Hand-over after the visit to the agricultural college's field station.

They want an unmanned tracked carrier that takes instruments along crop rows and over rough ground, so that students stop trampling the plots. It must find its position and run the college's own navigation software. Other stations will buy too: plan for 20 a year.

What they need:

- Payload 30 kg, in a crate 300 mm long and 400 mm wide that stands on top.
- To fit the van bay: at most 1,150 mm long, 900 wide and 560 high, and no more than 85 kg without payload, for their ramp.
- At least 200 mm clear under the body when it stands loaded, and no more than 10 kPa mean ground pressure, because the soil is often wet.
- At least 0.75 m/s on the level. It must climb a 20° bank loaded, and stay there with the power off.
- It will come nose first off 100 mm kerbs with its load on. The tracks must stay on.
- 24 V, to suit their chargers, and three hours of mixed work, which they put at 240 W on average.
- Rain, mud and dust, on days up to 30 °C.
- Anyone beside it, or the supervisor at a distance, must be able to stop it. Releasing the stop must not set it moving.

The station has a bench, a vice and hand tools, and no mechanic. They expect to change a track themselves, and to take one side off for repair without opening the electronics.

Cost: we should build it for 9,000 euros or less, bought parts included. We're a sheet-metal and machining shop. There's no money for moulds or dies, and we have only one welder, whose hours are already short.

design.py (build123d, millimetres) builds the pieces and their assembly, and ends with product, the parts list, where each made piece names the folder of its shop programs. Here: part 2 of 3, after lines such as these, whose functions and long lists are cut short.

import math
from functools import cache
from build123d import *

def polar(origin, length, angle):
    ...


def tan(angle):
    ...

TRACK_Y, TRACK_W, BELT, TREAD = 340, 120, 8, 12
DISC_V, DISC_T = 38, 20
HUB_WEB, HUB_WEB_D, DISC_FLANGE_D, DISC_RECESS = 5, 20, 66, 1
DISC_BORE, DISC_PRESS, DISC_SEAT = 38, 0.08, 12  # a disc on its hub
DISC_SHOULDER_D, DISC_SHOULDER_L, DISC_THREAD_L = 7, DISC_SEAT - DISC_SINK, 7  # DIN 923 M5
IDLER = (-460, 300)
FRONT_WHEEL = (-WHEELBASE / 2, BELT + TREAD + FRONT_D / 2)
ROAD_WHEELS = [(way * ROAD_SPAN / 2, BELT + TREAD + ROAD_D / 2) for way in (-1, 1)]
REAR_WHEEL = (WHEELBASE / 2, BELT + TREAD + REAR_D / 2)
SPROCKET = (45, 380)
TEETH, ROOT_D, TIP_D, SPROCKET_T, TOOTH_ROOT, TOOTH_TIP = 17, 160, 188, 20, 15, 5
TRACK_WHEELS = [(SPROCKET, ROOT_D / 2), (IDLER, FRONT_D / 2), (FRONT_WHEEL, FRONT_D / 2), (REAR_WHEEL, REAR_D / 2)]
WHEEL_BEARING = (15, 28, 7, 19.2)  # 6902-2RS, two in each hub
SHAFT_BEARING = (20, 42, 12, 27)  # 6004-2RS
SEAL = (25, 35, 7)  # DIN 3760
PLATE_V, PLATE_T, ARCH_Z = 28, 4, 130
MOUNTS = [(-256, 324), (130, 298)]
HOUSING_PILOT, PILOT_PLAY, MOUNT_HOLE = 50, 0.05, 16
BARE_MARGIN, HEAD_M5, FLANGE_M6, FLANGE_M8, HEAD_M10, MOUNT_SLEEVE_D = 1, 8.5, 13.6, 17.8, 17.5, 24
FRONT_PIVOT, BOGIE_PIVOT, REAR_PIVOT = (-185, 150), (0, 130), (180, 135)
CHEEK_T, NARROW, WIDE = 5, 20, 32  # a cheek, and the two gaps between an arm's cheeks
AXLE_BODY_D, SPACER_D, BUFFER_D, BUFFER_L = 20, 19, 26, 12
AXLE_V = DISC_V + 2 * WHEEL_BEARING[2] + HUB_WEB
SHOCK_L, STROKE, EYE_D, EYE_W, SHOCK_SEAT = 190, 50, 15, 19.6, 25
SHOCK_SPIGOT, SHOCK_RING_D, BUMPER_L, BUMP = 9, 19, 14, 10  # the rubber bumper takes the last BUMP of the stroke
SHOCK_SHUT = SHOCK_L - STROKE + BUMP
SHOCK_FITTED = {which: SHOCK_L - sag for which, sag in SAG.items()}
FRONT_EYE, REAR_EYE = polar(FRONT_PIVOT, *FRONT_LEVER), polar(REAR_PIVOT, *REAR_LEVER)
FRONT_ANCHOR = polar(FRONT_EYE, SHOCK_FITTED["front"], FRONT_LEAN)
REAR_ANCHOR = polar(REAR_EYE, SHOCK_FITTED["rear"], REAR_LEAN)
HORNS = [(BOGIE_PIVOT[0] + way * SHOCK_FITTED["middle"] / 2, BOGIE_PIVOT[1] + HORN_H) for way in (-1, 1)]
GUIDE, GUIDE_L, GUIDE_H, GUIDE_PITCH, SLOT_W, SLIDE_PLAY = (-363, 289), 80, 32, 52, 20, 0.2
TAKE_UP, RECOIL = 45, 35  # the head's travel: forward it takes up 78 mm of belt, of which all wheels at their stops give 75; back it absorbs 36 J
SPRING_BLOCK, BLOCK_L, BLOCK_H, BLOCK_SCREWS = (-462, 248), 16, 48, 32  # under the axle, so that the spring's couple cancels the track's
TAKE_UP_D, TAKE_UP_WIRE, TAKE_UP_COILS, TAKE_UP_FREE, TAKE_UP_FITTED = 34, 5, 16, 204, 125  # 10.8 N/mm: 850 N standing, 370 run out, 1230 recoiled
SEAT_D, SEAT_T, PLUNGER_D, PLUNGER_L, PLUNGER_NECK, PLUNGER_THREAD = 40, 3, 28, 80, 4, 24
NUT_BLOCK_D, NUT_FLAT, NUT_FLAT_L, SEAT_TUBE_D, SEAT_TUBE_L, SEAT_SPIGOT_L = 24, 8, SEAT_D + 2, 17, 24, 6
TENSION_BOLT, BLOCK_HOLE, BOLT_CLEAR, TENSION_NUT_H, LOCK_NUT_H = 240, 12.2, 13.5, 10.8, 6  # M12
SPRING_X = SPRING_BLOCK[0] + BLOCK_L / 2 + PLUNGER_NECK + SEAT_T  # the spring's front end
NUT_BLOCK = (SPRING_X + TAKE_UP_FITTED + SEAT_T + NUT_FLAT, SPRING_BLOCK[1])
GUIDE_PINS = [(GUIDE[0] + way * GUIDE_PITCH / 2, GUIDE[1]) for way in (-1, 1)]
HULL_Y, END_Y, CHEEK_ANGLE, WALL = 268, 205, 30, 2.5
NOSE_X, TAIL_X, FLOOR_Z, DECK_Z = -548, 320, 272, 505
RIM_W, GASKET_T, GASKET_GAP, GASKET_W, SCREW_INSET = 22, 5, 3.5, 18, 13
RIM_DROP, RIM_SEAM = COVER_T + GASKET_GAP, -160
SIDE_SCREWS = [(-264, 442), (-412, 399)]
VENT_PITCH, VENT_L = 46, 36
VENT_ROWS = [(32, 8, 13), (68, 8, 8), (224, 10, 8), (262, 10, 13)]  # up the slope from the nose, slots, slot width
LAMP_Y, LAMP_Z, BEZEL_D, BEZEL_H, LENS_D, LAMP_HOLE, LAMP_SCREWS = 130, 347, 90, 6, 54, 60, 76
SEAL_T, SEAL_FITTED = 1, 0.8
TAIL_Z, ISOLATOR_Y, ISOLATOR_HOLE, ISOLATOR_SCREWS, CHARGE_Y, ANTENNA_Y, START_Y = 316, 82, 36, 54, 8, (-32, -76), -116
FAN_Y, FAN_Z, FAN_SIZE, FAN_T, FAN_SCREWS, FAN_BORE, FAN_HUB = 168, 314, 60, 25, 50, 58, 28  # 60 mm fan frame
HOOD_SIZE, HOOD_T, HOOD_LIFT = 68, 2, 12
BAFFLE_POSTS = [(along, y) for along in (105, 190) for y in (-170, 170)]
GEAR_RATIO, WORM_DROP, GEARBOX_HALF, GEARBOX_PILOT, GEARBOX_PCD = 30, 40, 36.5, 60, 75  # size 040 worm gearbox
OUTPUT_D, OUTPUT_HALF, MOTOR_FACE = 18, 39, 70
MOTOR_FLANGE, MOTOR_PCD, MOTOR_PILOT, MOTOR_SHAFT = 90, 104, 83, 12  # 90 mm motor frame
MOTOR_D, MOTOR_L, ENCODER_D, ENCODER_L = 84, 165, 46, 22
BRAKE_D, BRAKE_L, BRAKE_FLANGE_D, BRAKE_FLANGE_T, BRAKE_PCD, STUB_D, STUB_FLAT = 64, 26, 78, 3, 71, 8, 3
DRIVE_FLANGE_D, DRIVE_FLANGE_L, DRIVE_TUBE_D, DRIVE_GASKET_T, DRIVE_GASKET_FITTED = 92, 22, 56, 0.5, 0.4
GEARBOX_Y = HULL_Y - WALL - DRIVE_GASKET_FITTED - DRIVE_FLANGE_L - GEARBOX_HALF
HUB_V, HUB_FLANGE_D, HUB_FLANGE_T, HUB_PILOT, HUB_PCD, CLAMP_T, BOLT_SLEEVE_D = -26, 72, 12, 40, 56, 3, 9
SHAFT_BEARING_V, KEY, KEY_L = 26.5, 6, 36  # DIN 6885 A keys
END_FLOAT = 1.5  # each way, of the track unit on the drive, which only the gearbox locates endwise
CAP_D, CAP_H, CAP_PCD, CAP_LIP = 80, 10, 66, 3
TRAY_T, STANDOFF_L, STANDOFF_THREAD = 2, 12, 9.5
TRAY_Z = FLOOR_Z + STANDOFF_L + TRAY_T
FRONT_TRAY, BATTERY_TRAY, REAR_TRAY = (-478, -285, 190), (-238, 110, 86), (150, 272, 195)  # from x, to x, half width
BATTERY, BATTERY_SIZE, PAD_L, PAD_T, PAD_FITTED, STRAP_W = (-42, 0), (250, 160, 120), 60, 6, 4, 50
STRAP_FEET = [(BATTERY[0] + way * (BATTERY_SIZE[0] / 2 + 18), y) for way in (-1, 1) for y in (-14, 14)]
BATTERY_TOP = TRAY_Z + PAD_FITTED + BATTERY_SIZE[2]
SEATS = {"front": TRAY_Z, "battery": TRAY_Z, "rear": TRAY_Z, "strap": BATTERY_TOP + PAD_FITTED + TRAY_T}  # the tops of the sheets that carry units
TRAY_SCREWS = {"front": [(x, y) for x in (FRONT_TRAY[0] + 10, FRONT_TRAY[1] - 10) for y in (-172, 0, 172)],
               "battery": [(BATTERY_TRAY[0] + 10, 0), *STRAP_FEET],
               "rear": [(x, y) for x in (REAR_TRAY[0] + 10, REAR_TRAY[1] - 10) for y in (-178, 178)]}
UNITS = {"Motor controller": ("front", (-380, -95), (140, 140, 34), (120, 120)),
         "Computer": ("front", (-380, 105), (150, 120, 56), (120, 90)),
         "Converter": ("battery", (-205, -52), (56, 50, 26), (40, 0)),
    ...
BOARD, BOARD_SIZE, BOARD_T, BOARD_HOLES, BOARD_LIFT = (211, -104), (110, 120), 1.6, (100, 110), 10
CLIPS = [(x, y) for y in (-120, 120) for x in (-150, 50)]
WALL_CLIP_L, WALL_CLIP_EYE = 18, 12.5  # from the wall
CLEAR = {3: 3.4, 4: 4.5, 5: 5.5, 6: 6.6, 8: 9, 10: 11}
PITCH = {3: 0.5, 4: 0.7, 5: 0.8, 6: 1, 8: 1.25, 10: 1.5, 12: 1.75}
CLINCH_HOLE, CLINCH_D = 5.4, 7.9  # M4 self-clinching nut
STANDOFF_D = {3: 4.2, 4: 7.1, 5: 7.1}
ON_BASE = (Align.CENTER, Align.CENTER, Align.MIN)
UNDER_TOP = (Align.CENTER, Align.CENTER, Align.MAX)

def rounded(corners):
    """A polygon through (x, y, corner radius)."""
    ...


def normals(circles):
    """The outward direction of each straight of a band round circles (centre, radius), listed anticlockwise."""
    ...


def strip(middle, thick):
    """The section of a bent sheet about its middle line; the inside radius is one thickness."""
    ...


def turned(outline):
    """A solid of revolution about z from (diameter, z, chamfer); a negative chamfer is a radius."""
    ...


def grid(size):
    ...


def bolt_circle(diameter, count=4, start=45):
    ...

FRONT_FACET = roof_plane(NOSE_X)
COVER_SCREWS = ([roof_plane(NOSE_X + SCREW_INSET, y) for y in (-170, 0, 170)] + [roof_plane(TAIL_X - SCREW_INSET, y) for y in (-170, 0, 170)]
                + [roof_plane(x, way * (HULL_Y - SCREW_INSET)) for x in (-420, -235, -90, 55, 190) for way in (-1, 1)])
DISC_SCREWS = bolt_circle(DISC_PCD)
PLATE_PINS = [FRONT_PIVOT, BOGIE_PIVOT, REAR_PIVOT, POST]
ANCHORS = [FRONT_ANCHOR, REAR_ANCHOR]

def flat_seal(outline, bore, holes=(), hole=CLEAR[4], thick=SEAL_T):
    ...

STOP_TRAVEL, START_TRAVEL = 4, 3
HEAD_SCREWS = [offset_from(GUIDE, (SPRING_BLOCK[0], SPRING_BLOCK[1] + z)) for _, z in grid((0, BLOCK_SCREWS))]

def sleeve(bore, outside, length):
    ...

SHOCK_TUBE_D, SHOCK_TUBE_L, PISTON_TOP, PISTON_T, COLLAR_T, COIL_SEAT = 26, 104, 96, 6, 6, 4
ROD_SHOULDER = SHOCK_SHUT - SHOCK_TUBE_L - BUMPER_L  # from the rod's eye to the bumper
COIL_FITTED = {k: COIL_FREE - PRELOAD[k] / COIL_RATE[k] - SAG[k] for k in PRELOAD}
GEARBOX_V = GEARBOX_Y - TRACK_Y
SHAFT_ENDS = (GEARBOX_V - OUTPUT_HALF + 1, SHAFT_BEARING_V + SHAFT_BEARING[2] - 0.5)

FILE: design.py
KEYS = [(GEARBOX_V, OUTPUT_D / 2 - 3.5), (-2, SHAFT_BEARING[0] / 2 - 3.5)]  # middle along the shaft, keyseat's floor


def make_drive_shaft():
    """z is measured outward from the sprocket's middle; the collar carries the lip seal and spaces hub from gearbox."""
    (inner, outer), shoulder, thin, thick = SHAFT_ENDS, GEARBOX_V + OUTPUT_HALF, OUTPUT_D - 0.02, SHAFT_BEARING[0] - 0.02
    with BuildPart() as shaft:
        add(turned([(0, inner + 24), (6.8, inner + 22), (6.8, inner + 18), (8, inner + 18), (8, inner, 0.3), (thin, inner, 1), (thin, shoulder), (SEAL[0], shoulder, 0.5),
                    (SEAL[0], HUB_V, 1), (thick, HUB_V), (thick, outer, 0.8), (8, outer, 0.3), (8, outer - 18), (6.8, outer - 18), (6.8, outer - 22), (0, outer - 24)]))
        for middle, floor in KEYS:
            with BuildSketch(Plane.YZ.offset(floor)), Locations((0, middle)):
                SlotOverall(KEY_L, KEY, rotation=90)
            extrude(amount=KEY, mode=Mode.SUBTRACT)
    return shaft.part


def make_key():
    with BuildPart() as key:
        with BuildSketch(Plane.YZ):
            SlotOverall(KEY_L, KEY, rotation=90)
        extrude(amount=KEY)
    return key.part


DRIVE_HOUSING_L = TRACK_Y - PLATE_V - 0.5 - GEARBOX_Y - GEARBOX_HALF


def make_drive_housing():
    """From the gearbox's face (z = 0) through the hull's side into the inner plate."""
    shoulder, pilot = DRIVE_HOUSING_L + 0.5 - PLATE_T - END_FLOAT, HOUSING_PILOT - PILOT_PLAY
    with BuildPart() as housing:
        add(turned([(GEARBOX_PILOT, 0, 0.5), (DRIVE_FLANGE_D, 0, 0.5), (DRIVE_FLANGE_D, DRIVE_FLANGE_L, 0.5),
                    (DRIVE_TUBE_D, DRIVE_FLANGE_L), (DRIVE_TUBE_D, shoulder, 0.5), (pilot, shoulder), (pilot, DRIVE_HOUSING_L, 0.8), (SEAL[1], DRIVE_HOUSING_L, 0.8),
                    (SEAL[1], DRIVE_HOUSING_L - SEAL[2]), (31, DRIVE_HOUSING_L - SEAL[2]), (31, DRIVE_HOUSING_L - SEAL[2] - 4), (44, DRIVE_HOUSING_L - SEAL[2] - 4), (44, 4), (GEARBOX_PILOT, 4)]))
        with Locations(*bolt_circle(GEARBOX_PCD)):
            Hole(CLEAR[6] / 2)
    return housing.part


def make_shaft_seal():
    return turned([(32, 0), (SEAL[1], 0), (SEAL[1], SEAL[2]), (SEAL[0] + 1, SEAL[2]), (SEAL[0] - 0.08, 3), (SEAL[0] - 0.08, 2), (28, 2), (28, 5.5), (32, 5.5)])


def make_drive_gasket():
    return flat_seal(Circle(DRIVE_FLANGE_D / 2), DRIVE_TUBE_D + 0.5, bolt_circle(GEARBOX_PCD), CLEAR[6], DRIVE_GASKET_T)


def make_seal_washer():
    return turned([(6.7, 0), (11, 0), (11, 1), (6.7, 1)])


INPUT_FACE = Plane((-MOTOR_FACE, 0, -WORM_DROP), (0, 1, 0), (-1, 0, 0))


def make_gearbox_case():
    """About the output axis, which lies along y; the worm lies under it and is driven from -x."""
    with BuildPart() as case:
        with BuildSketch(Plane.XZ):
            add(rounded([(-50, -71, 8), (50, -71, 8), (50, 50, 14), (-50, 50, 14)]))
        extrude(amount=GEARBOX_HALF - 4, both=True)
        for diameter, half in ((88, GEARBOX_HALF), (GEARBOX_PILOT - 0.05, OUTPUT_HALF - 0.5)):
            Cylinder(diameter / 2, 2 * half, rotation=(90, 0, 0))
        with BuildSketch(INPUT_FACE):
            RectangleRounded(MOTOR_FLANGE, MOTOR_FLANGE, 8)
        extrude(amount=-10)
        with Locations(INPUT_FACE):
            Cylinder(26, MOTOR_FACE - 45, align=UNDER_TOP)
            Cylinder(MOTOR_PILOT / 2, 3, align=UNDER_TOP, mode=Mode.SUBTRACT)
            for diameter, depth in ((25.06, 34), (20, MOTOR_FACE + 30), (15.06, MOTOR_FACE + 44)):
                Cylinder(diameter / 2, depth, align=UNDER_TOP, mode=Mode.SUBTRACT)
            with Locations(*bolt_circle(MOTOR_PCD)):
                Cylinder(3, 10, align=UNDER_TOP, mode=Mode.SUBTRACT)
        for diameter, width in ((68, 26), (30.06, 2 * OUTPUT_HALF)):
            Cylinder(diameter / 2, width, rotation=(90, 0, 0), mode=Mode.SUBTRACT)
        with Locations(Plane.XZ.offset(GEARBOX_HALF), (-Plane.XZ).offset(GEARBOX_HALF)), Locations(*bolt_circle(GEARBOX_PCD)):
            Cylinder(3, 13, align=UNDER_TOP, mode=Mode.SUBTRACT)
    return case.part


def make_worm():
    """z = 0 is the motor's face, and the worm lies behind it."""
    with BuildPart() as worm:
        add(turned([(0, -MOTOR_FACE - 43.8), (15, -MOTOR_FACE - 43.8), (15, -MOTOR_FACE - 18), (19, -MOTOR_FACE - 18), (19, -MOTOR_FACE + 18), (15, -MOTOR_FACE + 18), (15, -33.8), (25, -33.8), (25, -3.2),
                    (MOTOR_SHAFT, -3.2, 0.5), (MOTOR_SHAFT, -27), (0, -27)]))
        Box(MOTOR_SHAFT / 2 + 1.8, 4, 27, align=(Align.MIN, Align.CENTER, Align.MAX), mode=Mode.SUBTRACT)
    return worm.part


def make_worm_wheel():
    """The bronze wheel on its hollow output shaft."""
    with BuildPart() as wheel:
        end = [(60, 12.8, 3), (30, 12.8), (30, OUTPUT_HALF, 0.5), (OUTPUT_D, OUTPUT_HALF, 0.5)]
        add(turned([(d, -z, *edge) for d, z, *edge in end[::-1]] + end))
        Box(OUTPUT_D / 2 + 2.8, KEY, 2 * OUTPUT_HALF, align=(Align.MIN, Align.CENTER, Align.CENTER), mode=Mode.SUBTRACT)
    return wheel.part


MOTOR_LEADS = [(x, -MOTOR_D / 2 - 8, MOTOR_L - 18) for x in (-9, 9)]
BRAKE_SCREWS, ENCODER_EARS = bolt_circle(BRAKE_PCD, 3, 90), 56


def make_motor_stator():
    """Flange, magnet tube and brush end; z = 0 is the flange's face, and the terminals stand toward -y."""
    with BuildPart() as stator:
        with BuildSketch():
            RectangleRounded(MOTOR_FLANGE, MOTOR_FLANGE, 8)
        extrude(amount=8)
        add(turned([(0, -2.5), (MOTOR_PILOT - 0.05, -2.5, 0.5), (MOTOR_PILOT - 0.05, 0), (MOTOR_D, 0), (MOTOR_D, MOTOR_L - 34), (MOTOR_D - 2, MOTOR_L - 34), (MOTOR_D - 2, MOTOR_L - 32), (MOTOR_D, MOTOR_L - 32), (MOTOR_D, MOTOR_L, 2), (0, MOTOR_L)]))
        with Locations((0, -MOTOR_D / 2, MOTOR_LEADS[0][2])):
            Box(36, 16, 18)
        add(turned([(0, -2.5), (15.06, -2.5), (15.06, 14), (72, 14), (72, 30), (59.5, 30), (59.5, 116), (72, 116), (72, MOTOR_L - 12), (12.06, MOTOR_L - 12), (12.06, MOTOR_L), (0, MOTOR_L)]), mode=Mode.SUBTRACT)
        with Locations(*bolt_circle(MOTOR_PCD)):
            Hole(CLEAR[6] / 2)
        with Locations((0, 0, MOTOR_L)), Locations(*BRAKE_SCREWS):
            Cylinder(3 / 2, 8, align=UNDER_TOP, mode=Mode.SUBTRACT)
    return stator.part


def make_motor_rotor():
    """Keyed shaft, armature, commutator, and a stub with a flat for brake and encoder."""
    end = MOTOR_L + BRAKE_L + 15
    with BuildPart() as rotor:
        add(turned([(0, -25), (MOTOR_SHAFT - 0.02, -25, 0.5), (MOTOR_SHAFT - 0.02, -2.5), (15, -2.5), (15, 14.2), (22, 14.2), (22, 20), (48, 20, 4), (48, 33), (58, 33), (58, 113), (48, 113), (48, 126, 4),
                    (30, 126), (30, MOTOR_L - 12.2), (12, MOTOR_L - 12.2), (12, MOTOR_L), (STUB_D, MOTOR_L), (STUB_D, end, 0.5), (0, end)]))
        with Locations((STUB_FLAT, 0, MOTOR_L)):
            Box(STUB_D, STUB_D, end, align=(Align.MIN, Align.CENTER, Align.MIN), mode=Mode.SUBTRACT)
        with Locations((0, 0, -14)):
            Box(MOTOR_SHAFT / 2 + 1.5, 4, 16, align=(Align.MIN, Align.CENTER, Align.CENTER))
    return rotor.part


BRAKE_SOCKET, ENCODER_SOCKET = (0, -BRAKE_D / 2 - 7, BRAKE_L / 2), (0, -ENCODER_D / 2 - 7, ENCODER_L / 2)


def make_brake():
    """Springs clamp its disc unless its coil is fed; z = 0 lies on the motor's brush end."""
    with BuildPart() as brake:
        add(turned([(17, 0), (BRAKE_FLANGE_D, 0), (BRAKE_FLANGE_D, BRAKE_FLANGE_T), (BRAKE_D, BRAKE_FLANGE_T), (BRAKE_D, BRAKE_L, 0.5), (STUB_D + 1, BRAKE_L), (STUB_D + 1, 11.2),
                    (17, 11.2), (17, 7.1), (52, 7.1), (52, 3.9), (17, 3.9)]))
        with Locations((0, -BRAKE_D / 2, BRAKE_SOCKET[2])):
            Box(12, 14, 10)
        with Locations(*BRAKE_SCREWS):
            Hole(CLEAR[3] / 2)
        with Locations((0, 0, BRAKE_L)), Locations(*grid((ENCODER_EARS, 0))):
            Cylinder(3 / 2, 8, align=UNDER_TOP, mode=Mode.SUBTRACT)
    return brake.part


def stub_disc(hub, rim):
    """A disc on a hub that slides on the motor's stub and its flat; each is (diameter, from, to)."""
    with BuildPart() as disc:
        for diameter, low, high in (hub, rim):
            with Locations((0, 0, low)):
                Cylinder(diameter / 2, high - low, align=ON_BASE)
        with BuildSketch():
            Circle(STUB_D / 2 + 0.02)
            with Locations((STUB_FLAT + 0.02, 0)):
                Rectangle(STUB_D, STUB_D, align=(Align.MIN, Align.CENTER), mode=Mode.SUBTRACT)
        extrude(amount=hub[2], mode=Mode.SUBTRACT)
    return disc.part


def make_brake_disc():
    return stub_disc((16, 0.5, 11), (50, 4, 7))


def make_encoder():
    with BuildPart() as encoder:
        with BuildSketch():
            SlotOverall(ENCODER_EARS + 8, 12)
        extrude(amount=3)
        add(turned([(0, 0), (ENCODER_D, 0), (ENCODER_D, ENCODER_L, 1.5), (0, ENCODER_L)]))
        with Locations((0, -ENCODER_D / 2, ENCODER_SOCKET[2])):
            Box(16, 14, 10)
        add(turned([(0, 0), (14.1, 0), (14.1, 8.8), (39, 8.8), (39, 11.2), (14.1, 11.2), (14.1, 17), (0, 17)]), mode=Mode.SUBTRACT)
        with Locations(*grid((ENCODER_EARS, 0))):
            Hole(CLEAR[3] / 2)
    return encoder.part


def make_encoder_disc():
    return stub_disc((14, 3, 14), (38, 9, 11))


# ---------------------------------------------------------------- trays and electrics, inside the hull
def unit_screws(name):
    """Where the screws of the units on one sheet pass through it."""
    return [(place[0] + x, place[1] + y) for on, place, _, pattern in UNITS.values() if on == name for x, y in grid(pattern)]


def tray(name, size, lip):
    """A tray with a lip turned up along each side, drawn where it lies."""
    x0, x1, half = size
    y, z = half - TRAY_T / 2, TRAY_Z - TRAY_T / 2
    with BuildPart() as sheet:
        with BuildSketch(Plane.YZ.offset(x0)):
            add(strip([(-y, z + lip), (-y, z), (y, z), (y, z + lip)], TRAY_T))
        extrude(amount=x1 - x0)
        with Locations((0, 0, TRAY_Z)), Locations(*TRAY_SCREWS[name], *unit_screws(name)):
            Hole(CLEAR[4] / 2)
    return sheet.part


def make_front_tray():
    return tray("front", FRONT_TRAY, 14)


def make_battery_tray():
    return tray("battery", BATTERY_TRAY, 24)


def make_rear_tray():
    with BuildPart() as sheet:
        add(tray("rear", REAR_TRAY, 14))
        with Locations((*BOARD, TRAY_Z)), Locations(*grid(BOARD_HOLES)):
            Hole(STANDOFF_D[3] / 2)
    return sheet.part


def make_battery_strap():
    low, high, leg = TRAY_Z + TRAY_T / 2, BATTERY_TOP + PAD_FITTED + TRAY_T / 2, BATTERY_SIZE[0] / 2 + PAD_FITTED + TRAY_T / 2
    with BuildPart() as strap:
        with BuildSketch(Plane.XZ):
            add(strip([(BATTERY[0] + x, z) for x, z in ((-leg - 22, low), (-leg, low), (-leg, high), (leg, high), (leg, low), (leg + 22, low))], TRAY_T))
        extrude(amount=STRAP_W / 2, both=True)
        with Locations((0, 0, TRAY_Z)), Locations(*STRAP_FEET, *unit_screws("strap")):
            Hole(CLEAR[4] / 2)
    return strap.part


def make_battery_pad():
    with BuildPart() as pad:
        with BuildSketch():
            RectangleRounded(PAD_L, STRAP_W - 4, 4)
        extrude(amount=PAD_T)
    return pad.part


BAFFLE_DROP, BAFFLE_T, BAFFLE_LIP = 22, 1, 8.5  # the air comes in over the lips, by more than the vents' own area
BAFFLE = (25, 284, 186, 232)  # from, to (up the slope), half widths at both ends


def make_baffle():
    """A pan under all the vents, which sheds their drips toward the nose's drains; x runs up the slope.
    Its lips hold the water back on a steep climb; the sealant in their two corners isn't drawn"""
    start, stop, narrow, wide = BAFFLE
    middle, relief = -BAFFLE_T / 2, 3.5 * BAFFLE_T
    shoulder = start + 8 + (wide - relief - narrow) / tan(CHEEK_ANGLE)
    with BuildPart() as baffle:
        with BuildSketch(Plane.XZ):
            add(strip([(start, -12), (start, middle), (stop + middle, middle), (stop + middle, BAFFLE_LIP)], BAFFLE_T))
        extrude(amount=wide, both=True)
        with BuildSketch():
            half = [(start - 5, narrow, 0), (start + 8, narrow, 0), (shoulder, wide - relief, 0), (stop + 5, wide - relief, 0)]
            add(rounded(half + [(x, -y, r) for x, y, r in half[::-1]]))
        extrude(amount=20, both=True, mode=Mode.INTERSECT)
        with BuildSketch(Plane.YZ.offset(shoulder)):
            y = wide + middle
            add(strip([(-y, BAFFLE_LIP), (-y, middle), (y, middle), (y, BAFFLE_LIP)], BAFFLE_T))
        extrude(amount=stop - relief - shoulder)
        with Locations(*BAFFLE_POSTS):
            Hole(CLEAR[4] / 2)
    return baffle.part


def mesh(rows):
    """Woven stainless mesh behind two rows of vents, drawn as a plain sheet"""
    with BuildPart() as sheet:
        with BuildSketch():
            RectangleRounded(rows[1][0] - rows[0][0] + 17, (rows[0][1] - 1) * VENT_PITCH + VENT_L + 12, 3)
        extrude(amount=-0.5)
    return sheet.part


def make_lower_mesh():
    return mesh(VENT_ROWS[:2])


def make_upper_mesh():
    return mesh(VENT_ROWS[2:])


# Sockets and terminals on top of each unit: (x, y) from its middle, and their size
SOCKET_H = 8
SOCKETS = {"Motor controller": {"B+": (58, -50, 12), "B-": (58, -30, 12), "L+": (58, -10, 12), "L-": (58, 10, 12), "R+": (58, 30, 12), "R-": (58, 50, 12),
                                "left encoder": (-58, -45, 10), "logic": (-58, -15, 8), "right encoder": (-58, 15, 10), "RS232": (-58, 48, 12)},
           "Computer": {"RS232": (-58, -46, 12), "12 V": (62, -46, 10), "I/O": (62, -22, 10), "inertial": (62, 2, 10), "GNSS": (62, 26, 10), "WLAN": (62, 48, 8)},
           "Converter": {"in": (14, -12, 10), "out": (-14, 12, 10)},
           "Inertial unit": {"USB": (-14, 0, 10)},
           "Radio stop": {"loop": (-20, -8, 10), "antenna": (22, 0, 8)},
           "Contactor": {"A1": (16, 14, 12), "A2": (-16, 14, 12), "coil": (-16, -16, 10)},
           "Charge fuse": {"in": (24, 0, 10), "out": (-24, 0, 10)},
           "Tap fuses": {"A1": (-24, 0, 10), "A2": (24, 0, 10), "out": (0, 0, 12)},
           "Fuse holder": {"in": (-24, 0, 12), "out": (24, 0, 12)}}
BATTERY_SOCKETS = {"+": (100, 55, 14), "-": (100, -55, 14), "charge": (20, 55, 12)}


def unit(name, fins=0):
    """A bought unit in its case, with tapped feet; its keyed sockets and covered terminals are plain blocks"""
    _, _, size, pattern = UNITS[name]
    with BuildPart() as case:
        with BuildSketch():
            RectangleRounded(*size[:2], 4)
        extrude(amount=size[2])
        chamfer(case.edges().group_by(Axis.Z)[-1], 1)
        if fins:
            with Locations((0, 0, size[2])), GridLocations(8, 0, fins, 1):
                Box(5, size[1], 8, align=UNDER_TOP, mode=Mode.SUBTRACT)
        for x, y, width in SOCKETS[name].values():
            with Locations((x, y, size[2])):
                Box(width, width, SOCKET_H, align=ON_BASE)
        with Locations(*grid(pattern)):
            Cylinder(4 / 2, 9, align=ON_BASE, mode=Mode.SUBTRACT)
    return case.part


def make_motor_controller():
    return unit("Motor controller", 11)


def make_computer():
    return unit("Computer", 12)


def make_converter():
    return unit("Converter", 2)


def make_inertial_unit():
    return unit("Inertial unit")


def make_radio_stop():
    return unit("Radio stop")


def make_contactor():
    return unit("Contactor")


def make_fuse_holder():
    return unit("Fuse holder")


def make_charge_fuse():
    return unit("Charge fuse")


def make_tap_fuses():
    return unit("Tap fuses")


def make_battery():
    with BuildPart() as battery:
        Box(*BATTERY_SIZE, align=ON_BASE)
        fillet(battery.edges(), 4)
        for x, y, width in BATTERY_SOCKETS.values():
            with Locations((x, y, BATTERY_SIZE[2])):
                Box(width, width, SOCKET_H, align=ON_BASE)
    return battery.part


def make_stop_board():
    with BuildPart() as board:
        with BuildSketch():
            Rectangle(*BOARD_SIZE)
            with Locations(*grid(BOARD_HOLES)):
                Circle(3.2 / 2, mode=Mode.SUBTRACT)
        extrude(amount=BOARD_T)
    return board.part


ISOLATOR_FLANGE, ISOLATOR_DEPTH, ISOLATOR_STUD = (ISOLATOR_SCREWS + 12, 44, 8), 30, (27, -20)


def make_isolator():
    """A rotary battery switch; z = 0 bears on its seal inside the tail, and its two studs point sideways."""
    with BuildPart() as switch:
        with BuildSketch():
            RectangleRounded(*ISOLATOR_FLANGE)
        extrude(amount=-8)
        Cylinder(21, ISOLATOR_DEPTH, align=UNDER_TOP)
        Cylinder(ISOLATOR_HOLE / 2 - 0.5, 6, align=ON_BASE)
        with Locations((0, 0, ISOLATOR_STUD[1])):
            Cylinder(5, 2 * ISOLATOR_STUD[0], rotation=(0, 90, 0))
        add(turned([(0, -8), (16.1, -8), (16.1, -3.9), (10.1, -3.9), (10.1, 6), (0, 6)]), mode=Mode.SUBTRACT)
        with Locations(*grid((ISOLATOR_SCREWS, 0))):
            Cylinder(4 / 2, 8, align=UNDER_TOP, mode=Mode.SUBTRACT)
    return switch.part


def make_isolator_seal():
    return flat_seal(RectangleRounded(*ISOLATOR_FLANGE), ISOLATOR_HOLE, grid((ISOLATOR_SCREWS, 0)))


def make_isolator_knob():
    with BuildPart() as knob:
        add(turned([(0, -7.9), (16, -7.9), (16, -4), (10, -4), (10, 6.2), (32, 6.2), (32, 12, 1), (0, 12)]))
        with BuildSketch(Plane.XY.offset(12)):
            SlotOverall(29, 9)
        extrude(amount=14)
    return knob.part


def make_charge_socket():
    return turned([(0, -26), (19, -26, 1), (19, -14), (22, -14), (22, 0), (30, 0), (30, 3, 0.5), (25, 3), (25, 13, 1.5), (0, 13)])


def make_gnss_receiver():
    return turned([(0, -20), (16, -20, 1), (16, -14), (22, -14), (22, 0), (60, 0), (60, 14, -8), (0, 14)])


def make_antenna():
    return turned([(0, -16), (12, -16), (12, -12), (22, -12), (22, 0), (40, 0), (40, 12, -5), (0, 12)])


FAN_SOCKET = (FAN_SCREWS / 2, FAN_SCREWS / 2, FAN_T + 5)


def make_fan_frame():
    """z = 0, the face that the air leaves by, lies on the tail; four struts carry the motor."""
    with BuildPart() as frame:
        with BuildSketch():
            RectangleRounded(FAN_SIZE, FAN_SIZE, 4)
            Circle(FAN_BORE / 2, mode=Mode.SUBTRACT)
        extrude(amount=FAN_T)
        for turn in (45, -45):
            Box(FAN_BORE + 2, 3, 3, rotation=(0, 0, turn), align=ON_BASE)
        add(turned([(0, 0), (FAN_HUB, 0), (FAN_HUB, 3.8), (20, 3.8), (20, 20), (3.06, 20), (3.06, 8), (6.06, 8), (6.06, 5.9), (0, 5.9)]))
        with Locations(FAN_SOCKET):
            Box(7, 7, FAN_SOCKET[2] - FAN_T, align=UNDER_TOP)
        with Locations(*grid((FAN_SCREWS, FAN_SCREWS))):
            Cylinder(4 / 2, 10, align=ON_BASE, mode=Mode.SUBTRACT)
    return frame.part


def make_fan_rotor():
    """Its seven blades are drawn flat"""
    with BuildPart() as rotor:
        add(turned([(0, 6), (6, 6), (6, 7.9), (3, 7.9), (3, 21), (22, 21), (22, 4.5), (FAN_HUB, 4.5), (FAN_HUB, FAN_T - 1, 1.5), (0, FAN_T - 1)]))
        with Locations((0, 0, 14)), PolarLocations((FAN_BORE + FAN_HUB) / 4 - 2, 7):
            Box((FAN_BORE - FAN_HUB) / 2, 16, 1.2, rotation=(55, 0, 0))
    return rotor.part


def make_fan_hood():
    """Keeps rain and spray out of a grille; the air leaves at its sides and below. z = 0 lies on the tail, and y points up."""
    half, middle = HOOD_SIZE / 2, HOOD_LIFT + HOOD_T / 2
    with BuildPart() as hood:
        with BuildSketch(Plane.YZ):
            add(strip([(-half, middle), (half, middle), (half, 0.3)], HOOD_T))
        extrude(amount=half, both=True)
        chamfer(hood.edges().filter_by(Axis.Z).group_by(Axis.Y)[0], 3)
        with Locations(*grid((FAN_SCREWS, FAN_SCREWS))):
            Hole(CLEAR[4] / 2)
    return hood.part


def make_hood_spacer():
    return sleeve(CLEAR[4], 8, HOOD_LIFT)


def make_cable_clip():
    """A self-adhesive saddle; the cables pass through along x."""
    with BuildPart() as clip:
        with BuildSketch(Plane.YZ):
            RectangleRounded(46, 24, 3, align=(Align.CENTER, Align.MIN))
            with Locations((0, 12)):
                RectangleRounded(42, 20, 1.5, mode=Mode.SUBTRACT)
        extrude(amount=6, both=True)
        Box(26, 40, 2, align=ON_BASE)
    return clip.part


def make_wall_clip():
    """A cable eye with a tapped foot; z = 0 lies on the wall, and the lead passes along x."""
    with BuildPart() as clip:
        with BuildSketch(Plane.YZ):
            add(rounded([(-6, 0, 0), (6, 0, 0), (6, WALL_CLIP_L, 5), (-6, WALL_CLIP_L, 5)]))
            with Locations((0, WALL_CLIP_EYE)):
                Circle(3.5, mode=Mode.SUBTRACT)
        extrude(amount=6, both=True)
        Cylinder(4 / 2, 7.5, align=ON_BASE, mode=Mode.SUBTRACT)
    return clip.part


# ---------------------------------------------------------------- standard parts
def hex_socket(across, top, depth):
    with BuildPart() as socket:
        with BuildSketch(Plane.XY.offset(top)):
            RegularPolygon(across / 2, 6, major_radius=False)
        extrude(amount=-depth)
    return socket.part


@cache
def button_screw(d, length, flange=0, flange_t=0, lift=0):
    """ISO 7380, plain or with a flange; lift raises the head onto a captive washer."""
    head, high, key = {3: (5.7, 1.65, 2), 4: (7.6, 2.2, 2.5), 5: (9.5, 2.75, 3), 6: (10.5, 3.3, 4), 8: (14, 4.4, 5), 10: (HEAD_M10, 5.5, 6)}[d]
    rim, top = (flange_t or 0.15 * high), high + lift
    with BuildPart() as screw:
        with BuildSketch(Plane.XZ):
            with BuildLine():
                Polyline((0.2 * head, top), (0, top), (0, -length), (0.4 * d, -length), (d / 2, 0.1 * d - length), (d / 2, 0), ((flange or head) / 2, 0), ((flange or head) / 2, rim))
                if flange:
                    Line((flange / 2, rim), (head / 2, rim))
                RadiusArc((head / 2, rim), (0.2 * head, top), -0.6 * head)
            make_face()
        revolve(axis=Axis.Z)
        add(hex_socket(key, top, 0.6 * high), mode=Mode.SUBTRACT)
    return screw.part


@cache
def cap_screw(d, length):
    head, key = {3: (5.5, 2.5), 5: (HEAD_M5, 4), 6: (10, 5)}[d]
    with BuildPart() as screw:
        add(turned([(0, -length), (d, -length, 0.1 * d), (d, 0), (head, 0), (head, d, 0.09 * d), (0, d)]))
        add(hex_socket(key, d, 0.55 * d), mode=Mode.SUBTRACT)
    return screw.part


def make_disc_screw():
    """z = 0 is the shoulder's end, which bears on the hub."""
    top = DISC_SHOULDER_L + 2.7
    with BuildPart() as screw:
        add(turned([(0, -DISC_THREAD_L), (5, -DISC_THREAD_L, 0.5), (5, 0), (DISC_SHOULDER_D, 0), (DISC_SHOULDER_D, DISC_SHOULDER_L), (11, DISC_SHOULDER_L), (11, top, 0.5), (0, top)]))
        add(hex_socket(3, top, 2.5), mode=Mode.SUBTRACT)
    return screw.part


@cache
def nut(d, across, high):
    with BuildPart() as part:
        add(hex_socket(across, high, high))
        add(turned([(d, 0), (across * 1.16, 0, 0.07 * across), (across * 1.16, high, 0.07 * across), (d, high)]), mode=Mode.INTERSECT)
    return part.part


def make_tension_bolt():
    with BuildPart() as bolt:
        add(nut(12, 18, 7.5))
        add(turned([(0, -TENSION_BOLT), (12, -TENSION_BOLT, 0.6), (12, 7.5), (0, 7.5)]))
    return bolt.part


def make_clinch_nut():
    return turned([(4, -0.9), (CLINCH_HOLE, -0.9), (CLINCH_HOLE, 0), (CLINCH_D, 0), (CLINCH_D, 2), (4, 2)])


def blind_standoff(length):
    """z = 0 is flush with the sheet's far face."""
    return turned([(0, 0), (STANDOFF_D[4], 0), (STANDOFF_D[4], length), (4, length), (4, length - STANDOFF_THREAD), (0, length - STANDOFF_THREAD)])


def make_blind_standoff():
    return blind_standoff(STANDOFF_L)


def make_baffle_standoff():
    return blind_standoff(BAFFLE_DROP)


def standoff(d, length):
    return turned([(d, 0), (STANDOFF_D[d], 0), (STANDOFF_D[d], length), (d, length)])


def make_board_standoff():
    return standoff(3, BOARD_LIFT)


def make_cover_standoff():
    """Stands through the gasket, so that the cover is screwed down on metal."""
    return standoff(5, WALL + GASKET_GAP)


def inner_ring(bearing):
    return turned([(bearing[0], 0, 0.3), (bearing[3], 0), (bearing[3], bearing[2]), (bearing[0], bearing[2], 0.3)])


def outer_ring(bearing):
    return turned([(bearing[3] + 0.2, 0), (bearing[1], 0, 0.3), (bearing[1], bearing[2], 0.3), (bearing[3] + 0.2, bearing[2])])


# ---------------------------------------------------------------- where each copy stands, what it moves with, and when it is fitted
PLACES, BODIES = {}, {"hull": []}
JOINS, JOINTS, STOPS, LOOPS, COUPLES, SPRINGS, DRIVES, ORDER, WHEELS, CABLES = ([] for _ in range(10))
UP, DOWN, AHEAD, ASTERN = (0, 0, 1), (0, 0, -1), (-1, 0, 0), (1, 0, 0)
SIDES = {"left": -1, "right": 1}


def copy(piece, place=Location(), body="hull", joins=None):
    """Adds a copy of a piece, joined to others as {copy: how}, and gives its name."""
    PLACES.setdefault(piece, []).append(place.location if isinstance(place, Plane) else place)
    name = f"{piece}-{len(PLACES[piece])}"
    BODIES.setdefault(body, []).append(name)
    JOINS.extend([name, other, how] for other, how in (joins or {}).items())
    return name


def put(copies, way=None, travel=40, **more):
    step = {"put": [copies] if isinstance(copies, str) else list(copies), **more}
    return {**step, "from": list(way), "travel": travel} if way is not None else step


def group(name, steps):
    ORDER.append({"group": name, "steps": steps})
    return "@" + name


def joint(name, on, moves, at, axis, kind="hinge", **more):
    JOINTS.append({"name": name, "type": kind, "on": on, "moves": moves, "at": list(at), "axis": list(axis), **more})
    return name


def point(side, at, v=0):
    return at[0], side * (TRACK_Y + v), at[1]


def across(side, at, v=0, out=1, turn=0):
    """A place in a track unit, with z pointing outward (or inward, if out is -1)."""
    x, z = polar((0, 0), 1, turn)
    return Plane(point(side, at, v), (x, 0, z), (0, side * out, 0)).location


def upright(side, at=(0, 0), v=0, facing=1):
    """A place for what is sketched in (x, z); facing -1 turns it end for end."""
    return Plane(point(side, at, v), (facing, 0, 0), (0, -facing, 0)).location


def swing(pivot, eye, anchor, length):
    """How far an arm turns from its rest until its shock has that length; closing the shock counts as positive."""
    a, b = math.dist(pivot, eye), math.dist(pivot, anchor)
    spread = lambda c: math.degrees(math.acos((a * a + b * b - c * c) / (2 * a * b)))
    return round(spread(math.dist(eye, anchor)) - spread(length), 1)


SPRUNG = {"holds_by": "load"}  # each arm stands where ground, track and spring balance, and only drops where the ground falls away
BOGIE_ARM = math.dist(BOGIE_PIVOT, ROAD_WHEELS[0])
BOGIE_SWING = round(math.degrees(math.asin((BOGIE_PIVOT[1] - ROAD_WHEELS[0][1]) / BOGIE_ARM) - math.asin((BOGIE_PIVOT[1] - ARCH_Z + BUFFER_D / 2) / BOGIE_ARM)), 1)

def fit_shock(hand, which, on, anchor, arm, eye):
    """A coil-over shock from an anchor on one body to an eye on an arm."""
    side, name, length = SIDES[hand], f"{hand} {which} shock", SHOCK_FITTED[which]
    way = (Vector(point(side, eye)) - Vector(point(side, anchor))).normalized()
    place = Plane(point(side, anchor), Vector(0, 1, 0).cross(way), way).location
    top = length - SHOCK_SEAT - COIL_SEAT
    seat = top - COIL_FITTED[which]
    body, collar = copy("Shock body", place, name), copy("Shock collar", place * Pos(0, 0, seat), name)
    rod, bumper = copy("Shock rod", place * Pos(0, 0, length), name + " rod"), copy("Shock bumper", place * Pos(0, 0, length - ROD_SHOULDER - BUMPER_L), name + " rod")
    spring = copy(f"{which.title()} spring", place * Pos(0, 0, seat), name if on == "hull" else name + " rod")
    joint(name, on, name, point(side, anchor), (0, 1, 0))
    joint(name + " stroke", name, name + " rod", point(side, eye), way, "slide", range=[SHOCK_SHUT - length, SHOCK_L - length])
    LOOPS.append({"between": [name + " rod", arm], "at": point(side, eye), "axis": [0, 1, 0]})
    SPRINGS.append({"copy": spring, "from": [name, (place * Pos(0, 0, seat)).position], "to": [name + " rod", (place * Pos(0, 0, top)).position]})
    return [body, rod, bumper, collar, spring]


def fit_cheeks(piece, side, at, gap, body, facing=1):
    return [copy(piece, upright(side, at, out * (gap + CHEEK_T) / 2, facing), body) for out in (-1, 1)]


def fit_bushes(side, at, cheeks, body):
    return [copy("Pivot bush", across(side, at, out * (WIDE / 2 + CHEEK_T), out), body, {on: "press"}) for out, on in zip((-1, 1), cheeks)]


def fit_screws(piece, side, places, v, body):
    """Screws from both sides: those from inboard, and those from outboard."""
    return [[copy(piece, across(side, at, out * v, out), body) for at in places] for out in (-1, 1)]


def fit_rings(piece, side, at, body):
    return [copy(piece, across(side, at, out * NARROW / 2, out), body) for out in (-1, 1)]


def from_both(side, pair, travel=40):
    return [put(copies, (0, side * out, 0), travel) for out, copies in zip((-1, 1), pair)]


def fit_tensioner(hand):
    """The idler's head with its spring and nut block, built aside, where the tension nut cages the spring."""
    side, head, slide, run, jam = SIDES[hand], *[f"{hand} {name}" for name in ("idler head", "tensioner", "tension nut", "lock nut")]
    outward, seat_x = (0, side, 0), SPRING_X + TAKE_UP_FITTED
    on_axis = lambda x: Plane(point(side, (x, SPRING_BLOCK[1])), UP, ASTERN).location
    front, rear, parked = on_axis(SPRING_X), on_axis(seat_x), on_axis(seat_x + SEAT_T + SEAT_TUBE_L + TAKE_UP)
    bar, nut_block, block = copy("Guide bar", upright(side, GUIDE)), copy("Nut block", upright(side, NUT_BLOCK)), copy("Spring block", upright(side, SPRING_BLOCK), head)
    cheeks = fit_cheeks("Head cheek", side, GUIDE, WIDE, head)
    bolt = copy("Tension bolt", on_axis(SPRING_BLOCK[0] - BLOCK_L / 2) * Rot(180, 0, 0), head)
    plunger, spring, seat = copy("Plunger", front, head), copy("Take-up spring", front, head), copy("Spring seat", rear)
    nut, lock = copy("Tension nut", parked, run), copy("Lock nut", parked * Pos(0, 0, TENSION_NUT_H), jam)
    SPRINGS.append({"copy": spring, "from": [head, front.position], "to": ["hull", rear.position]})
    run_in = round((TAKE_UP + RECOIL) / PITCH[12] * 360)
    joint(slide, "hull", head, point(side, GUIDE), AHEAD, "slide", range=[-RECOIL, TAKE_UP], holds_by="load")
    joint(run, head, run, parked.position, AHEAD, "screw", pitch=PITCH[12], range=[0, run_in], after={slide: -RECOIL}, holds_by=[lock, nut])
    joint(jam, head, jam, parked.position, AHEAD, "screw", pitch=PITCH[12], range=[0, run_in], after={slide: -RECOIL, run: run_in}, holds_by=[lock, nut])
    STOPS.extend([{"joint": slide, "at": -RECOIL, "between": [cheeks[0], bar]}, {"joint": slide, "at": TAKE_UP, "between": [nut, seat]}])
    screws = fit_screws("Flange screw M8", side, [(GUIDE[0] + x, GUIDE[1] + z) for x, z in HEAD_SCREWS], WIDE / 2 + CHEEK_T, head)
    cage = group(f"{hand} take-up", [put(block), put(plunger, ASTERN, 20), put(bolt, AHEAD, TENSION_BOLT + 10), put(spring, ASTERN, TENSION_BOLT), put(seat, ASTERN, 120),
                                     put(nut_block, ASTERN, 120), put(nut, ASTERN, 40), put(lock, ASTERN, 30)])
    return group(head, [put(cheeks[0]), put(cage, outward, 70), put([bar, copy("Wide axle", across(side, IDLER), head)], outward, 70), put(cheeks[1], outward, 60), *from_both(side, screws)])


def fit_arm(hand, which, cheek, pivot, eye, anchor, axle):
    """The front or the rear arm with its shock; it rises for positive angles."""
    side, arm = SIDES[hand], f"{hand} {which} arm"
    outward = (0, side, 0)
    cheeks, rings = fit_cheeks(cheek, side, pivot, WIDE, arm), fit_rings("Eye ring", side, eye, arm)
    body, rod, bumper, *_ = shock = fit_shock(hand, which, "hull", anchor, arm, eye)
    limits = [swing(pivot, eye, anchor, length) for length in (SHOCK_L, SHOCK_SHUT)]
    joint(arm, "hull", arm, point(side, pivot), (0, 1 if axle[0] < pivot[0] else -1, 0), range=limits, **SPRUNG)
    STOPS.extend({"joint": arm, "at": at, "between": [body, stop]} for at, stop in zip(limits, (rod, bumper)))
    return group(arm, [put(cheeks[0]), put([copy("Wide axle", across(side, axle), arm), copy("Wide eye pin", across(side, eye), arm)], outward, 70),
                       put(rings[0], outward), put(shock, outward), put(rings[1], outward), put(cheeks[1], outward, 60),
                       *from_both(side, fit_screws("Flange screw M6", side, [eye], WIDE / 2 + CHEEK_T, arm)), *from_both(side, fit_bushes(side, pivot, cheeks, arm))])


def fit_bogie(hand):
    side, front, rear = SIDES[hand], f"{hand} front bogie arm", f"{hand} rear bogie arm"
    inward, outward = (0, -side, 0), (0, side, 0)
    inner, outer = fit_cheeks("Bogie cheek", side, BOGIE_PIVOT, NARROW, rear, -1), fit_cheeks("Bogie cheek", side, BOGIE_PIVOT, WIDE, front)
    hub = copy("Bogie sleeve", across(side, BOGIE_PIVOT), rear, dict.fromkeys(inner, "press"))
    bushes, rings = fit_bushes(side, BOGIE_PIVOT, outer, front), fit_rings("Eye ring", side, HORNS[0], front)
    shock = fit_shock(hand, "middle", front, HORNS[0], rear, HORNS[1])
    joint(f"{hand} bogie", "hull", front, point(side, BOGIE_PIVOT), (0, 1, 0), range=[-BOGIE_SWING, BOGIE_SWING], **SPRUNG)
    opened = swing(BOGIE_PIVOT, HORNS[1], HORNS[0], SHOCK_L)
    joint(f"{hand} scissor", front, rear, point(side, BOGIE_PIVOT), (0, -1, 0), range=[opened, BOGIE_SWING], **SPRUNG)
    STOPS.append({"joint": f"{hand} scissor", "at": opened, "between": shock[:2]})
    return group(f"{hand} bogie", [put(inner[0]), put([hub, copy("Narrow axle", across(side, ROAD_WHEELS[1]), rear), copy("Narrow eye pin", across(side, HORNS[1]), rear)], outward, 70),
                                   put(shock, outward), put(inner[1], outward, 60), *from_both(side, fit_screws("Flange screw M6", side, [HORNS[1]], NARROW / 2 + CHEEK_T, rear)),
                                   put(copy("Wide eye pin", across(side, HORNS[0]), front), outward, 50), *from_both(side, rings), put(outer[0], inward),
                                   put(copy("Wide axle", across(side, ROAD_WHEELS[0]), front), outward, 70), put(outer[1], outward, 60), *from_both(side, bushes),
                                   *from_both(side, fit_screws("Flange screw M6", side, [HORNS[0]], WIDE / 2 + CHEEK_T, front))])


def fit_wheel(hand, name, piece, at, arm, out, sprocket, track):
    """One disc, screwed to its hub, with two bearings and their spacer, built aside."""
    side, body = SIDES[hand], f"{hand} {name} {'outer' if out > 0 else 'inner'}"
    way, back, face = (0, side * out, 0), (0, -side * out, 0), across(side, at, out * DISC_V, out)
    disc, spacer = copy(piece, face, body), copy("Bearing spacer", face * Pos(0, 0, WHEEL_BEARING[2]), arm)
    hub = copy("Wheel hub", face, body, {disc: "press"})
    screws = [copy("Disc screw", face * Pos(*p, DISC_SEAT) * Rot(180, 0, 0), body) for p in DISC_SCREWS]
    near, far = [[copy("Wheel bearing outer", seat, body, {hub: "press"}), copy("Wheel bearing inner", seat, arm)] for seat in (face, face * Pos(0, 0, WHEEL_BEARING[2] + HUB_WEB))]
    joint(body, arm, body, point(side, at, out * DISC_V), (0, -1, 0))
    COUPLES.append({"follows": body, "drive": f"{hand} drive", "between": [disc, sprocket], "belt": track})
    if at == REAR_WHEEL and out > 0:
        WHEELS.append([body, disc])
    return group(body, [put(disc), put(hub, way, 25), put(screws, back, 25), put(near, back, 15), put(spacer, way, 20), put(far, way, 15)])


SPROCKET_TURN = normals(TRACK_WHEELS)[-1]


def fit_key(axis, middle, floor, body):
    return put(copy("Key", axis * Pos(floor, 0, middle), body), tuple(Plane(axis).x_dir), 10)


STATIONS = [("idler", "Front wheel", IDLER, "idler head", WIDE), ("front wheel", "Front wheel", FRONT_WHEEL, "front arm", WIDE),
            ("first road wheel", "Road wheel", ROAD_WHEELS[0], "front bogie arm", WIDE), ("second road wheel", "Road wheel", ROAD_WHEELS[1], "rear bogie arm", NARROW),
            ("rear wheel", "Rear wheel", REAR_WHEEL, "rear arm", WIDE)]


def fit_wheels(hand, out, sprocket, track):
    """The five discs on one face of a track unit: gives the steps, and the bogie's buffers."""
    side = SIDES[hand]
    way = (0, side * out, 0)
    spacers = [copy("Long spacer" if gap == NARROW else "Short spacer", across(side, at, out * (gap / 2 + CHEEK_T), out), f"{hand} {arm}") for _, _, at, arm, gap in STATIONS]
    buffers = [copy("Buffer", across(side, at, out * (PLATE_V + PLATE_T / 2 - BUFFER_L / 2), out), f"{hand} {arm}", {spacer: "press"})
               for (_, _, at, arm, _), spacer in zip(STATIONS[2:4], spacers[2:4])]
    return [put(spacers, way, 45), put(buffers, way, 35), *[put(fit_wheel(hand, name, piece, at, f"{hand} {arm}", out, sprocket, track), way, 30) for name, piece, at, arm, _ in STATIONS],
            put([copy("Wheel screw", across(side, at, out * AXLE_V, out), f"{hand} {arm}") for _, _, at, arm, _ in STATIONS], way, 25)], buffers


def fit_track_unit(hand):
    """One side: the inner plate with its arms is hung on the hull, then come sprocket, outer plate, outer wheels and track."""
    side, drive = SIDES[hand], f"{hand} sprocket"
    inward, outward, face = (0, -side, 0), (0, side, 0), PLATE_V + PLATE_T
    track = copy("Track", upright(side))
    axis = across(side, SPROCKET, turn=SPROCKET_TURN)
    hub, sprocket = [copy(piece, axis, drive) for piece in ("Hub", "Sprocket")]
    ring = axis * Pos(0, 0, SPROCKET_T / 2)
    wheel_set = group(drive, [put(hub), put(sprocket, outward),
                              put([copy("Bolt sleeve", ring * Pos(*p, -SPROCKET_T), drive) for p in bolt_circle(HUB_PCD, 6, 30)], outward), put(copy("Clamp ring", ring, drive), outward),
                              put([copy("Cap screw M6x35", ring * Pos(*p, CLAMP_T), drive) for p in bolt_circle(HUB_PCD, 6, 30)], outward, 45)])
    inner, outer = [copy(piece, upright(side, v=out * (PLATE_V + PLATE_T / 2))) for piece, out in (("Inner plate", -1), ("Outer plate", 1))]
    housing, seat = copy("Bearing housing", across(side, SPROCKET, face)), axis * Pos(0, 0, SHAFT_BEARING_V)
    cover = group(f"{hand} outer plate", [put(outer), put(housing, outward), put([copy("Cap screw M5x12", across(side, SPROCKET, PLATE_V, -1) * Pos(*p)) for p in bolt_circle(CAP_PCD)], inward, 20)])
    tensioner = fit_tensioner(hand)
    arms = [fit_arm(hand, "front", "Root cheek", FRONT_PIVOT, FRONT_EYE, FRONT_ANCHOR, FRONT_WHEEL), fit_bogie(hand), fit_arm(hand, "rear", "Rear cheek", REAR_PIVOT, REAR_EYE, REAR_ANCHOR, REAR_WHEEL)]
    pins = [copy(piece, across(side, at)) for piece, places in (("Pivot pin", PLATE_PINS), ("Anchor pin", ANCHORS + GUIDE_PINS)) for at in places]
    rings = [[copy("Anchor ring", across(side, at, out * NARROW / 2, out)) for at in ANCHORS]
             + [copy("Thrust washer", across(side, at, out * PLATE_V, -out)) for at in (FRONT_PIVOT, BOGIE_PIVOT, REAR_PIVOT)] for out in (-1, 1)]
    screws = [a + b for a, b in zip(fit_screws("Flange screw M8", side, [*PLATE_PINS, NUT_BLOCK], face, "hull"), fit_screws("Flange screw M6", side, ANCHORS + GUIDE_PINS, face, "hull"))]
    (inner_wheels, _), (outer_wheels, buffers) = [fit_wheels(hand, out, sprocket, track) for out in (-1, 1)]
    STOPS.extend({"joint": f"{hand} {name}", "at": at, "between": [buffer, outer]}
                 for name, at, buffer in (("bogie", BOGIE_SWING, buffers[0]), ("bogie", -BOGIE_SWING, buffers[1]), ("scissor", BOGIE_SWING, buffers[1])))
    frame = group(f"{hand} track unit", [put(inner), put(pins, outward, 70), put(tensioner, outward, 110), put(screws[0], inward, 25), put(rings[0], outward, 70),
                                         *[put(arm, outward, 110) for arm in arms], *inner_wheels])
    ORDER.extend([put(frame, outward, 120), put([copy("Mount sleeve", across(side, at, -PLATE_V)) for at in MOUNTS], outward, 70), put(rings[1], outward),
                  fit_key(axis, *KEYS[1], drive), put(wheel_set, outward, 80), put(cover, outward, 60), put(screws[1], outward, 25),
                  put([copy("Mounting bolt", across(side, at, face)) for at in MOUNTS], outward, 100),
                  put([copy("Shaft bearing outer", seat), copy("Shaft bearing inner", seat, drive)], outward, 25),
                  put(copy("Shaft screw", seat * Pos(0, 0, SHAFT_BEARING[2]), drive), outward, 25), *outer_wheels,
                  put(track, in_place="wound")])  # an endless band, worked over the wheels with the tension nut run in


def fit_gearmotor(hand):
    """The shaft is keyed into the gearbox on the bench, in plain sight, before housing and seal go over it."""
    side, rotor, output = SIDES[hand], f"{hand} rotor", f"{hand} sprocket"
    inward, outward, at, axis = (0, -side, 0), (0, side, 0), Pos(point(side, SPROCKET, GEARBOX_V)), across(side, SPROCKET, turn=SPROCKET_TURN)
    flange, face = at * INPUT_FACE.location, across(side, SPROCKET, GEARBOX_V + GEARBOX_HALF)
    gearbox = [copy("Gearbox case", at), copy("Worm", flange, rotor), copy("Worm wheel", axis * Pos(0, 0, GEARBOX_V), output)]
    shaft = group(f"{hand} shaft", [put(copy("Drive shaft", axis, output)), fit_key(axis, *KEYS[0], output)])
    motor, brake, encoder = [copy("Motor stator", flange), copy("Motor rotor", flange, rotor)], flange * Pos(0, 0, MOTOR_L), flange * Pos(0, 0, MOTOR_L + BRAKE_L)
    housing, outside = copy("Drive housing", face), face * Pos(0, 0, DRIVE_FLANGE_L + DRIVE_GASKET_FITTED + WALL)
    name = group(f"{hand} gearmotor", [put(gearbox), put(shaft, outward, 90), put(copy("Shaft screw", across(side, SPROCKET, GEARBOX_V - OUTPUT_HALF, -1), output), inward, 25),
                                       put(motor, AHEAD), put([copy("Cap screw M6x16", flange * Pos(*p, 8)) for p in bolt_circle(MOTOR_PCD)], AHEAD, 25),
                                       put([copy("Brake", brake), copy("Brake disc", brake, rotor)], AHEAD, 50),
                                       put([copy("Cap screw M3x8", brake * Pos(*p, BRAKE_FLANGE_T)) for p in BRAKE_SCREWS], AHEAD, 35),
                                       put([copy("Encoder", encoder), copy("Encoder disc", encoder, rotor)], AHEAD, 25),
                                       put([copy("Cap screw M3x8", encoder * Pos(*p, 3)) for p in grid((ENCODER_EARS, 0))], AHEAD, 15), put(housing, outward, 145),
                                       put(copy("Shaft seal", face * Pos(0, 0, DRIVE_HOUSING_L - SEAL[2]), joins={housing: "press"}), outward, 80),
                                       put(copy("Drive gasket", face * Pos(0, 0, DRIVE_FLANGE_L)), outward, 120)])
    ORDER.extend([put(name, path=[[0, -side * 140, 0], [0, 0, 260]]),
                  put([copy("Seal washer", outside * Pos(*p)) for p in bolt_circle(GEARBOX_PCD)], outward, 60),
                  put([copy("Cap screw M6x35", outside * Pos(*p, 1)) for p in bolt_circle(GEARBOX_PCD)], outward, 60)])
    drive = joint(f"{hand} drive", "hull", output, point(side, SPROCKET), (0, -1, 0))
    joint(rotor, "hull", rotor, flange.position, ASTERN)
    COUPLES.append({"follows": rotor, "drive": drive, "ratio": GEAR_RATIO, "between": gearbox[1:], "unit": True})
    DRIVES.append({"joint": drive, "by": motor, "rated": 23, "peak": 40, "speed": 600, "brake": True})
    return flange


def on_wall(side, at):
    """A place inside the hull's side, with z pointing inboard and x up the front slope."""
    return Plane((at[0], side * (HULL_Y - WALL), at[1]), FRONT_FACET.x_dir, (0, -side, 0)).location


def fit_hull():
    # Nuts and standoffs are clinched before the welding: the sheet flows into a groove under a knurled head, drawn as a plain press
    tub = copy("Tub")
    ORDER.extend([put(tub), put([copy("Blind standoff", Pos(*p, FLOOR_Z), joins={tub: "press"}) for screws in TRAY_SCREWS.values() for p in screws], DOWN, 20)])
    bars = [copy("Cross bar", Plane((x, 0, z), ASTERN, (0, -1, 0)), joins={tub: "weld"}) for x, z in MOUNTS]  # all seams TIG
    nose, tail = [copy(piece, joins={tub: "weld"}) for piece in ("Nose", "Tail")]
    front = copy("Front rim", joins=dict.fromkeys((tub, nose), "weld"))
    rims = [front, copy("Rear rim", joins=dict.fromkeys((tub, tail, front), "weld"))]
    lamps = [Plane((NOSE_X, y, LAMP_Z), (0, 1, 0), AHEAD).location for y in (-LAMP_Y, LAMP_Y)]
    nuts = [copy("Clinch nut", face * Pos(*p, -WALL) * Rot(180, 0, 0), joins={nose: "press"}) for face in lamps for p in bolt_circle(LAMP_SCREWS)]
    ORDER.extend([put(bars, (0, -1, 0), 680), put(group("nose", [put(nose), put(nuts, ASTERN, 15)]), AHEAD, 130), put(tail, ASTERN, 130)])
    for aft, half in enumerate(rims):
        posts = [put(copy("Cover standoff", plane.offset(-RIM_DROP - WALL), joins={half: "press"}), -plane.z_dir, 15) for plane in COVER_SCREWS if (plane.origin.X > RIM_SEAM) == aft]
        ORDER.append(put(group(("front rim", "rear rim")[aft], [put(half), *posts]), UP, 170))
    for face in lamps:
        seat = face * Pos(0, 0, SEAL_FITTED)
        ORDER.extend([put(copy("Lamp seal", face), AHEAD, 15), put([copy("Lamp", seat), copy("Lamp lens", seat)], AHEAD, 50),
                      put([copy("Button screw M4x10", seat * Pos(*p, BEZEL_H - 2)) for p in bolt_circle(LAMP_SCREWS)], AHEAD, 15)])
    for side in SIDES.values():
        ORDER.extend([put([copy("Wall clip", on_wall(side, at)) for at in SIDE_SCREWS], (0, -side, 0)),
                      put([copy("Side screw", on_wall(side, at) * Pos(0, 0, -WALL) * Rot(180, 0, 0)) for at in SIDE_SCREWS], (0, side, 0), 15)])
    return tub, rims


def on_tail(y, depth=0):
    return Plane((TAIL_X - depth, y, TAIL_Z), (0, 1, 0), ASTERN).location


ISOLATOR_SEAT = on_tail(ISOLATOR_Y, WALL + SEAL_FITTED)
FAN_SEATS = {hand: Plane((TAIL_X - WALL, side * FAN_Y, FAN_Z), UP if side < 0 else (0, -1, 0), AHEAD).location for hand, side in SIDES.items()}  # each with its socket up and inboard


def fit_tail():
    switch = [copy("Isolator", ISOLATOR_SEAT), copy("Isolator knob", ISOLATOR_SEAT, "isolator knob")]
    joint("isolator", "hull", "isolator knob", ISOLATOR_SEAT.position, ASTERN, range=[0, 90], holds_by=switch)
    sealed = group("isolator", [put(switch), put(copy("Isolator seal", ISOLATOR_SEAT), ASTERN)])
    fittings = [("Charge socket", CHARGE_Y), *[("Antenna", y) for y in ANTENNA_Y]]
    holes, button = [y for _, y in fittings] + [START_Y], on_tail(START_Y, -SEAL_FITTED)
    start = [copy("Start switch", button), copy("Start cap", button, "start cap")]
    joint("start button", "hull", "start cap", button.position, AHEAD, "slide", range=[0, START_TRAVEL], holds_by="hand")
    ORDER.extend([put(sealed, path=[(-70, 0, 0), (0, 0, 220)]), put([copy("Button screw M4x10", on_tail(ISOLATOR_Y) * Pos(*p)) for p in grid((ISOLATOR_SCREWS, 0))], ASTERN, 15),
                  put([copy("Panel seal", on_tail(y)) for y in holes], ASTERN, 15), put([copy(piece, on_tail(y, -SEAL_FITTED)) for piece, y in fittings], ASTERN, 35), put(start, ASTERN, 35),
                  put([copy("Panel nut", on_tail(y, WALL) * Rot(180, 0, 0)) for y in holes], AHEAD, 30)])
    for hand, seat in FAN_SEATS.items():
        fan = joint(f"{hand} fan", "hull", f"{hand} fan", seat.position, AHEAD)
        outside = Plane(seat.position + (WALL, 0, 0), (0, 1, 0), ASTERN).location
        corners = [outside * Pos(*p) for p in grid((FAN_SCREWS, FAN_SCREWS))]
        ORDER.extend([put([copy("Fan frame", seat), copy("Fan rotor", seat, fan)], path=[(-70, 0, 0), (0, 0, 220)]), put([copy("Hood spacer", p) for p in corners], ASTERN, 15),
                      put(copy("Fan hood", outside), ASTERN, 30), put([copy("Button screw M4x25", p * Pos(0, 0, HOOD_LIFT + HOOD_T)) for p in corners], ASTERN, 30)])


PADS = [BATTERY[0] + way * (BATTERY_SIZE[0] / 2 - PAD_L / 2 - 8) for way in (-1, 1)]


def fit_units(name):
    """The steps that screw the units onto one sheet, from below."""
    return [put([copy(piece, Pos(*place, SEATS[name])) for piece, (on, place, *_) in UNITS.items() if on == name], UP),
            put([copy("Button screw M4x8", Pos(*p, SEATS[name] - TRAY_T) * Rot(180, 0, 0)) for p in unit_screws(name)], DOWN, 15)]


def fit_trays(tub):
    for name, screws in TRAY_SCREWS.items():
        sheet = copy(f"{name.title()} tray")
        steps = [put(sheet)]
        if name == "rear":
            corners = [Pos(*BOARD, TRAY_Z - TRAY_T) * Pos(*p) for p in grid(BOARD_HOLES)]
            steps += [put([copy("Board standoff", p, joins={sheet: "press"}) for p in corners], DOWN, 15), put(copy("Stop board", Pos(*BOARD, TRAY_Z - TRAY_T + BOARD_LIFT)), UP),
                      put([copy("Button screw M3x6", p * Pos(0, 0, BOARD_LIFT + BOARD_T)) for p in corners], UP, 12)]
        if name == "battery":
            steps.append(put([copy("Battery pad", Pos(x, y, TRAY_Z), joins={sheet: "glue"}) for x in PADS for y in (-STRAP_W, STRAP_W)], UP))
        ORDER.extend([put(group(f"{name} tray", steps + fit_units(name)), UP, 240), put([copy("Button screw M4x8", Pos(*p, TRAY_Z)) for p in screws if p not in STRAP_FEET], UP, 15)])
    ORDER.extend([put([copy("Cable clip", Pos(*p, FLOOR_Z + WALL), joins={tub: "glue"}) for p in CLIPS], UP, 240), put(copy("Battery", Pos(*BATTERY, TRAY_Z + PAD_FITTED)), UP, 240)])
    strap = copy("Battery strap")
    ends = [Plane((BATTERY[0] + way * (BATTERY_SIZE[0] / 2 + PAD_FITTED), 0, BATTERY_TOP - BATTERY_SIZE[2] / 2), UP, (-way, 0, 0)) for way in (-1, 1)]
    pads = [copy("Battery pad", place, joins={strap: "glue"}) for place in [Pos(x, 0, BATTERY_TOP + PAD_FITTED - PAD_T) for x in PADS] + ends]
    ORDER.extend([put(group("strap", [put(strap), put(pads, DOWN, 140), *fit_units("strap")]), UP, 240), put([copy("Button screw M4x10", Pos(*p, TRAY_Z + TRAY_T)) for p in STRAP_FEET], UP, 15)])
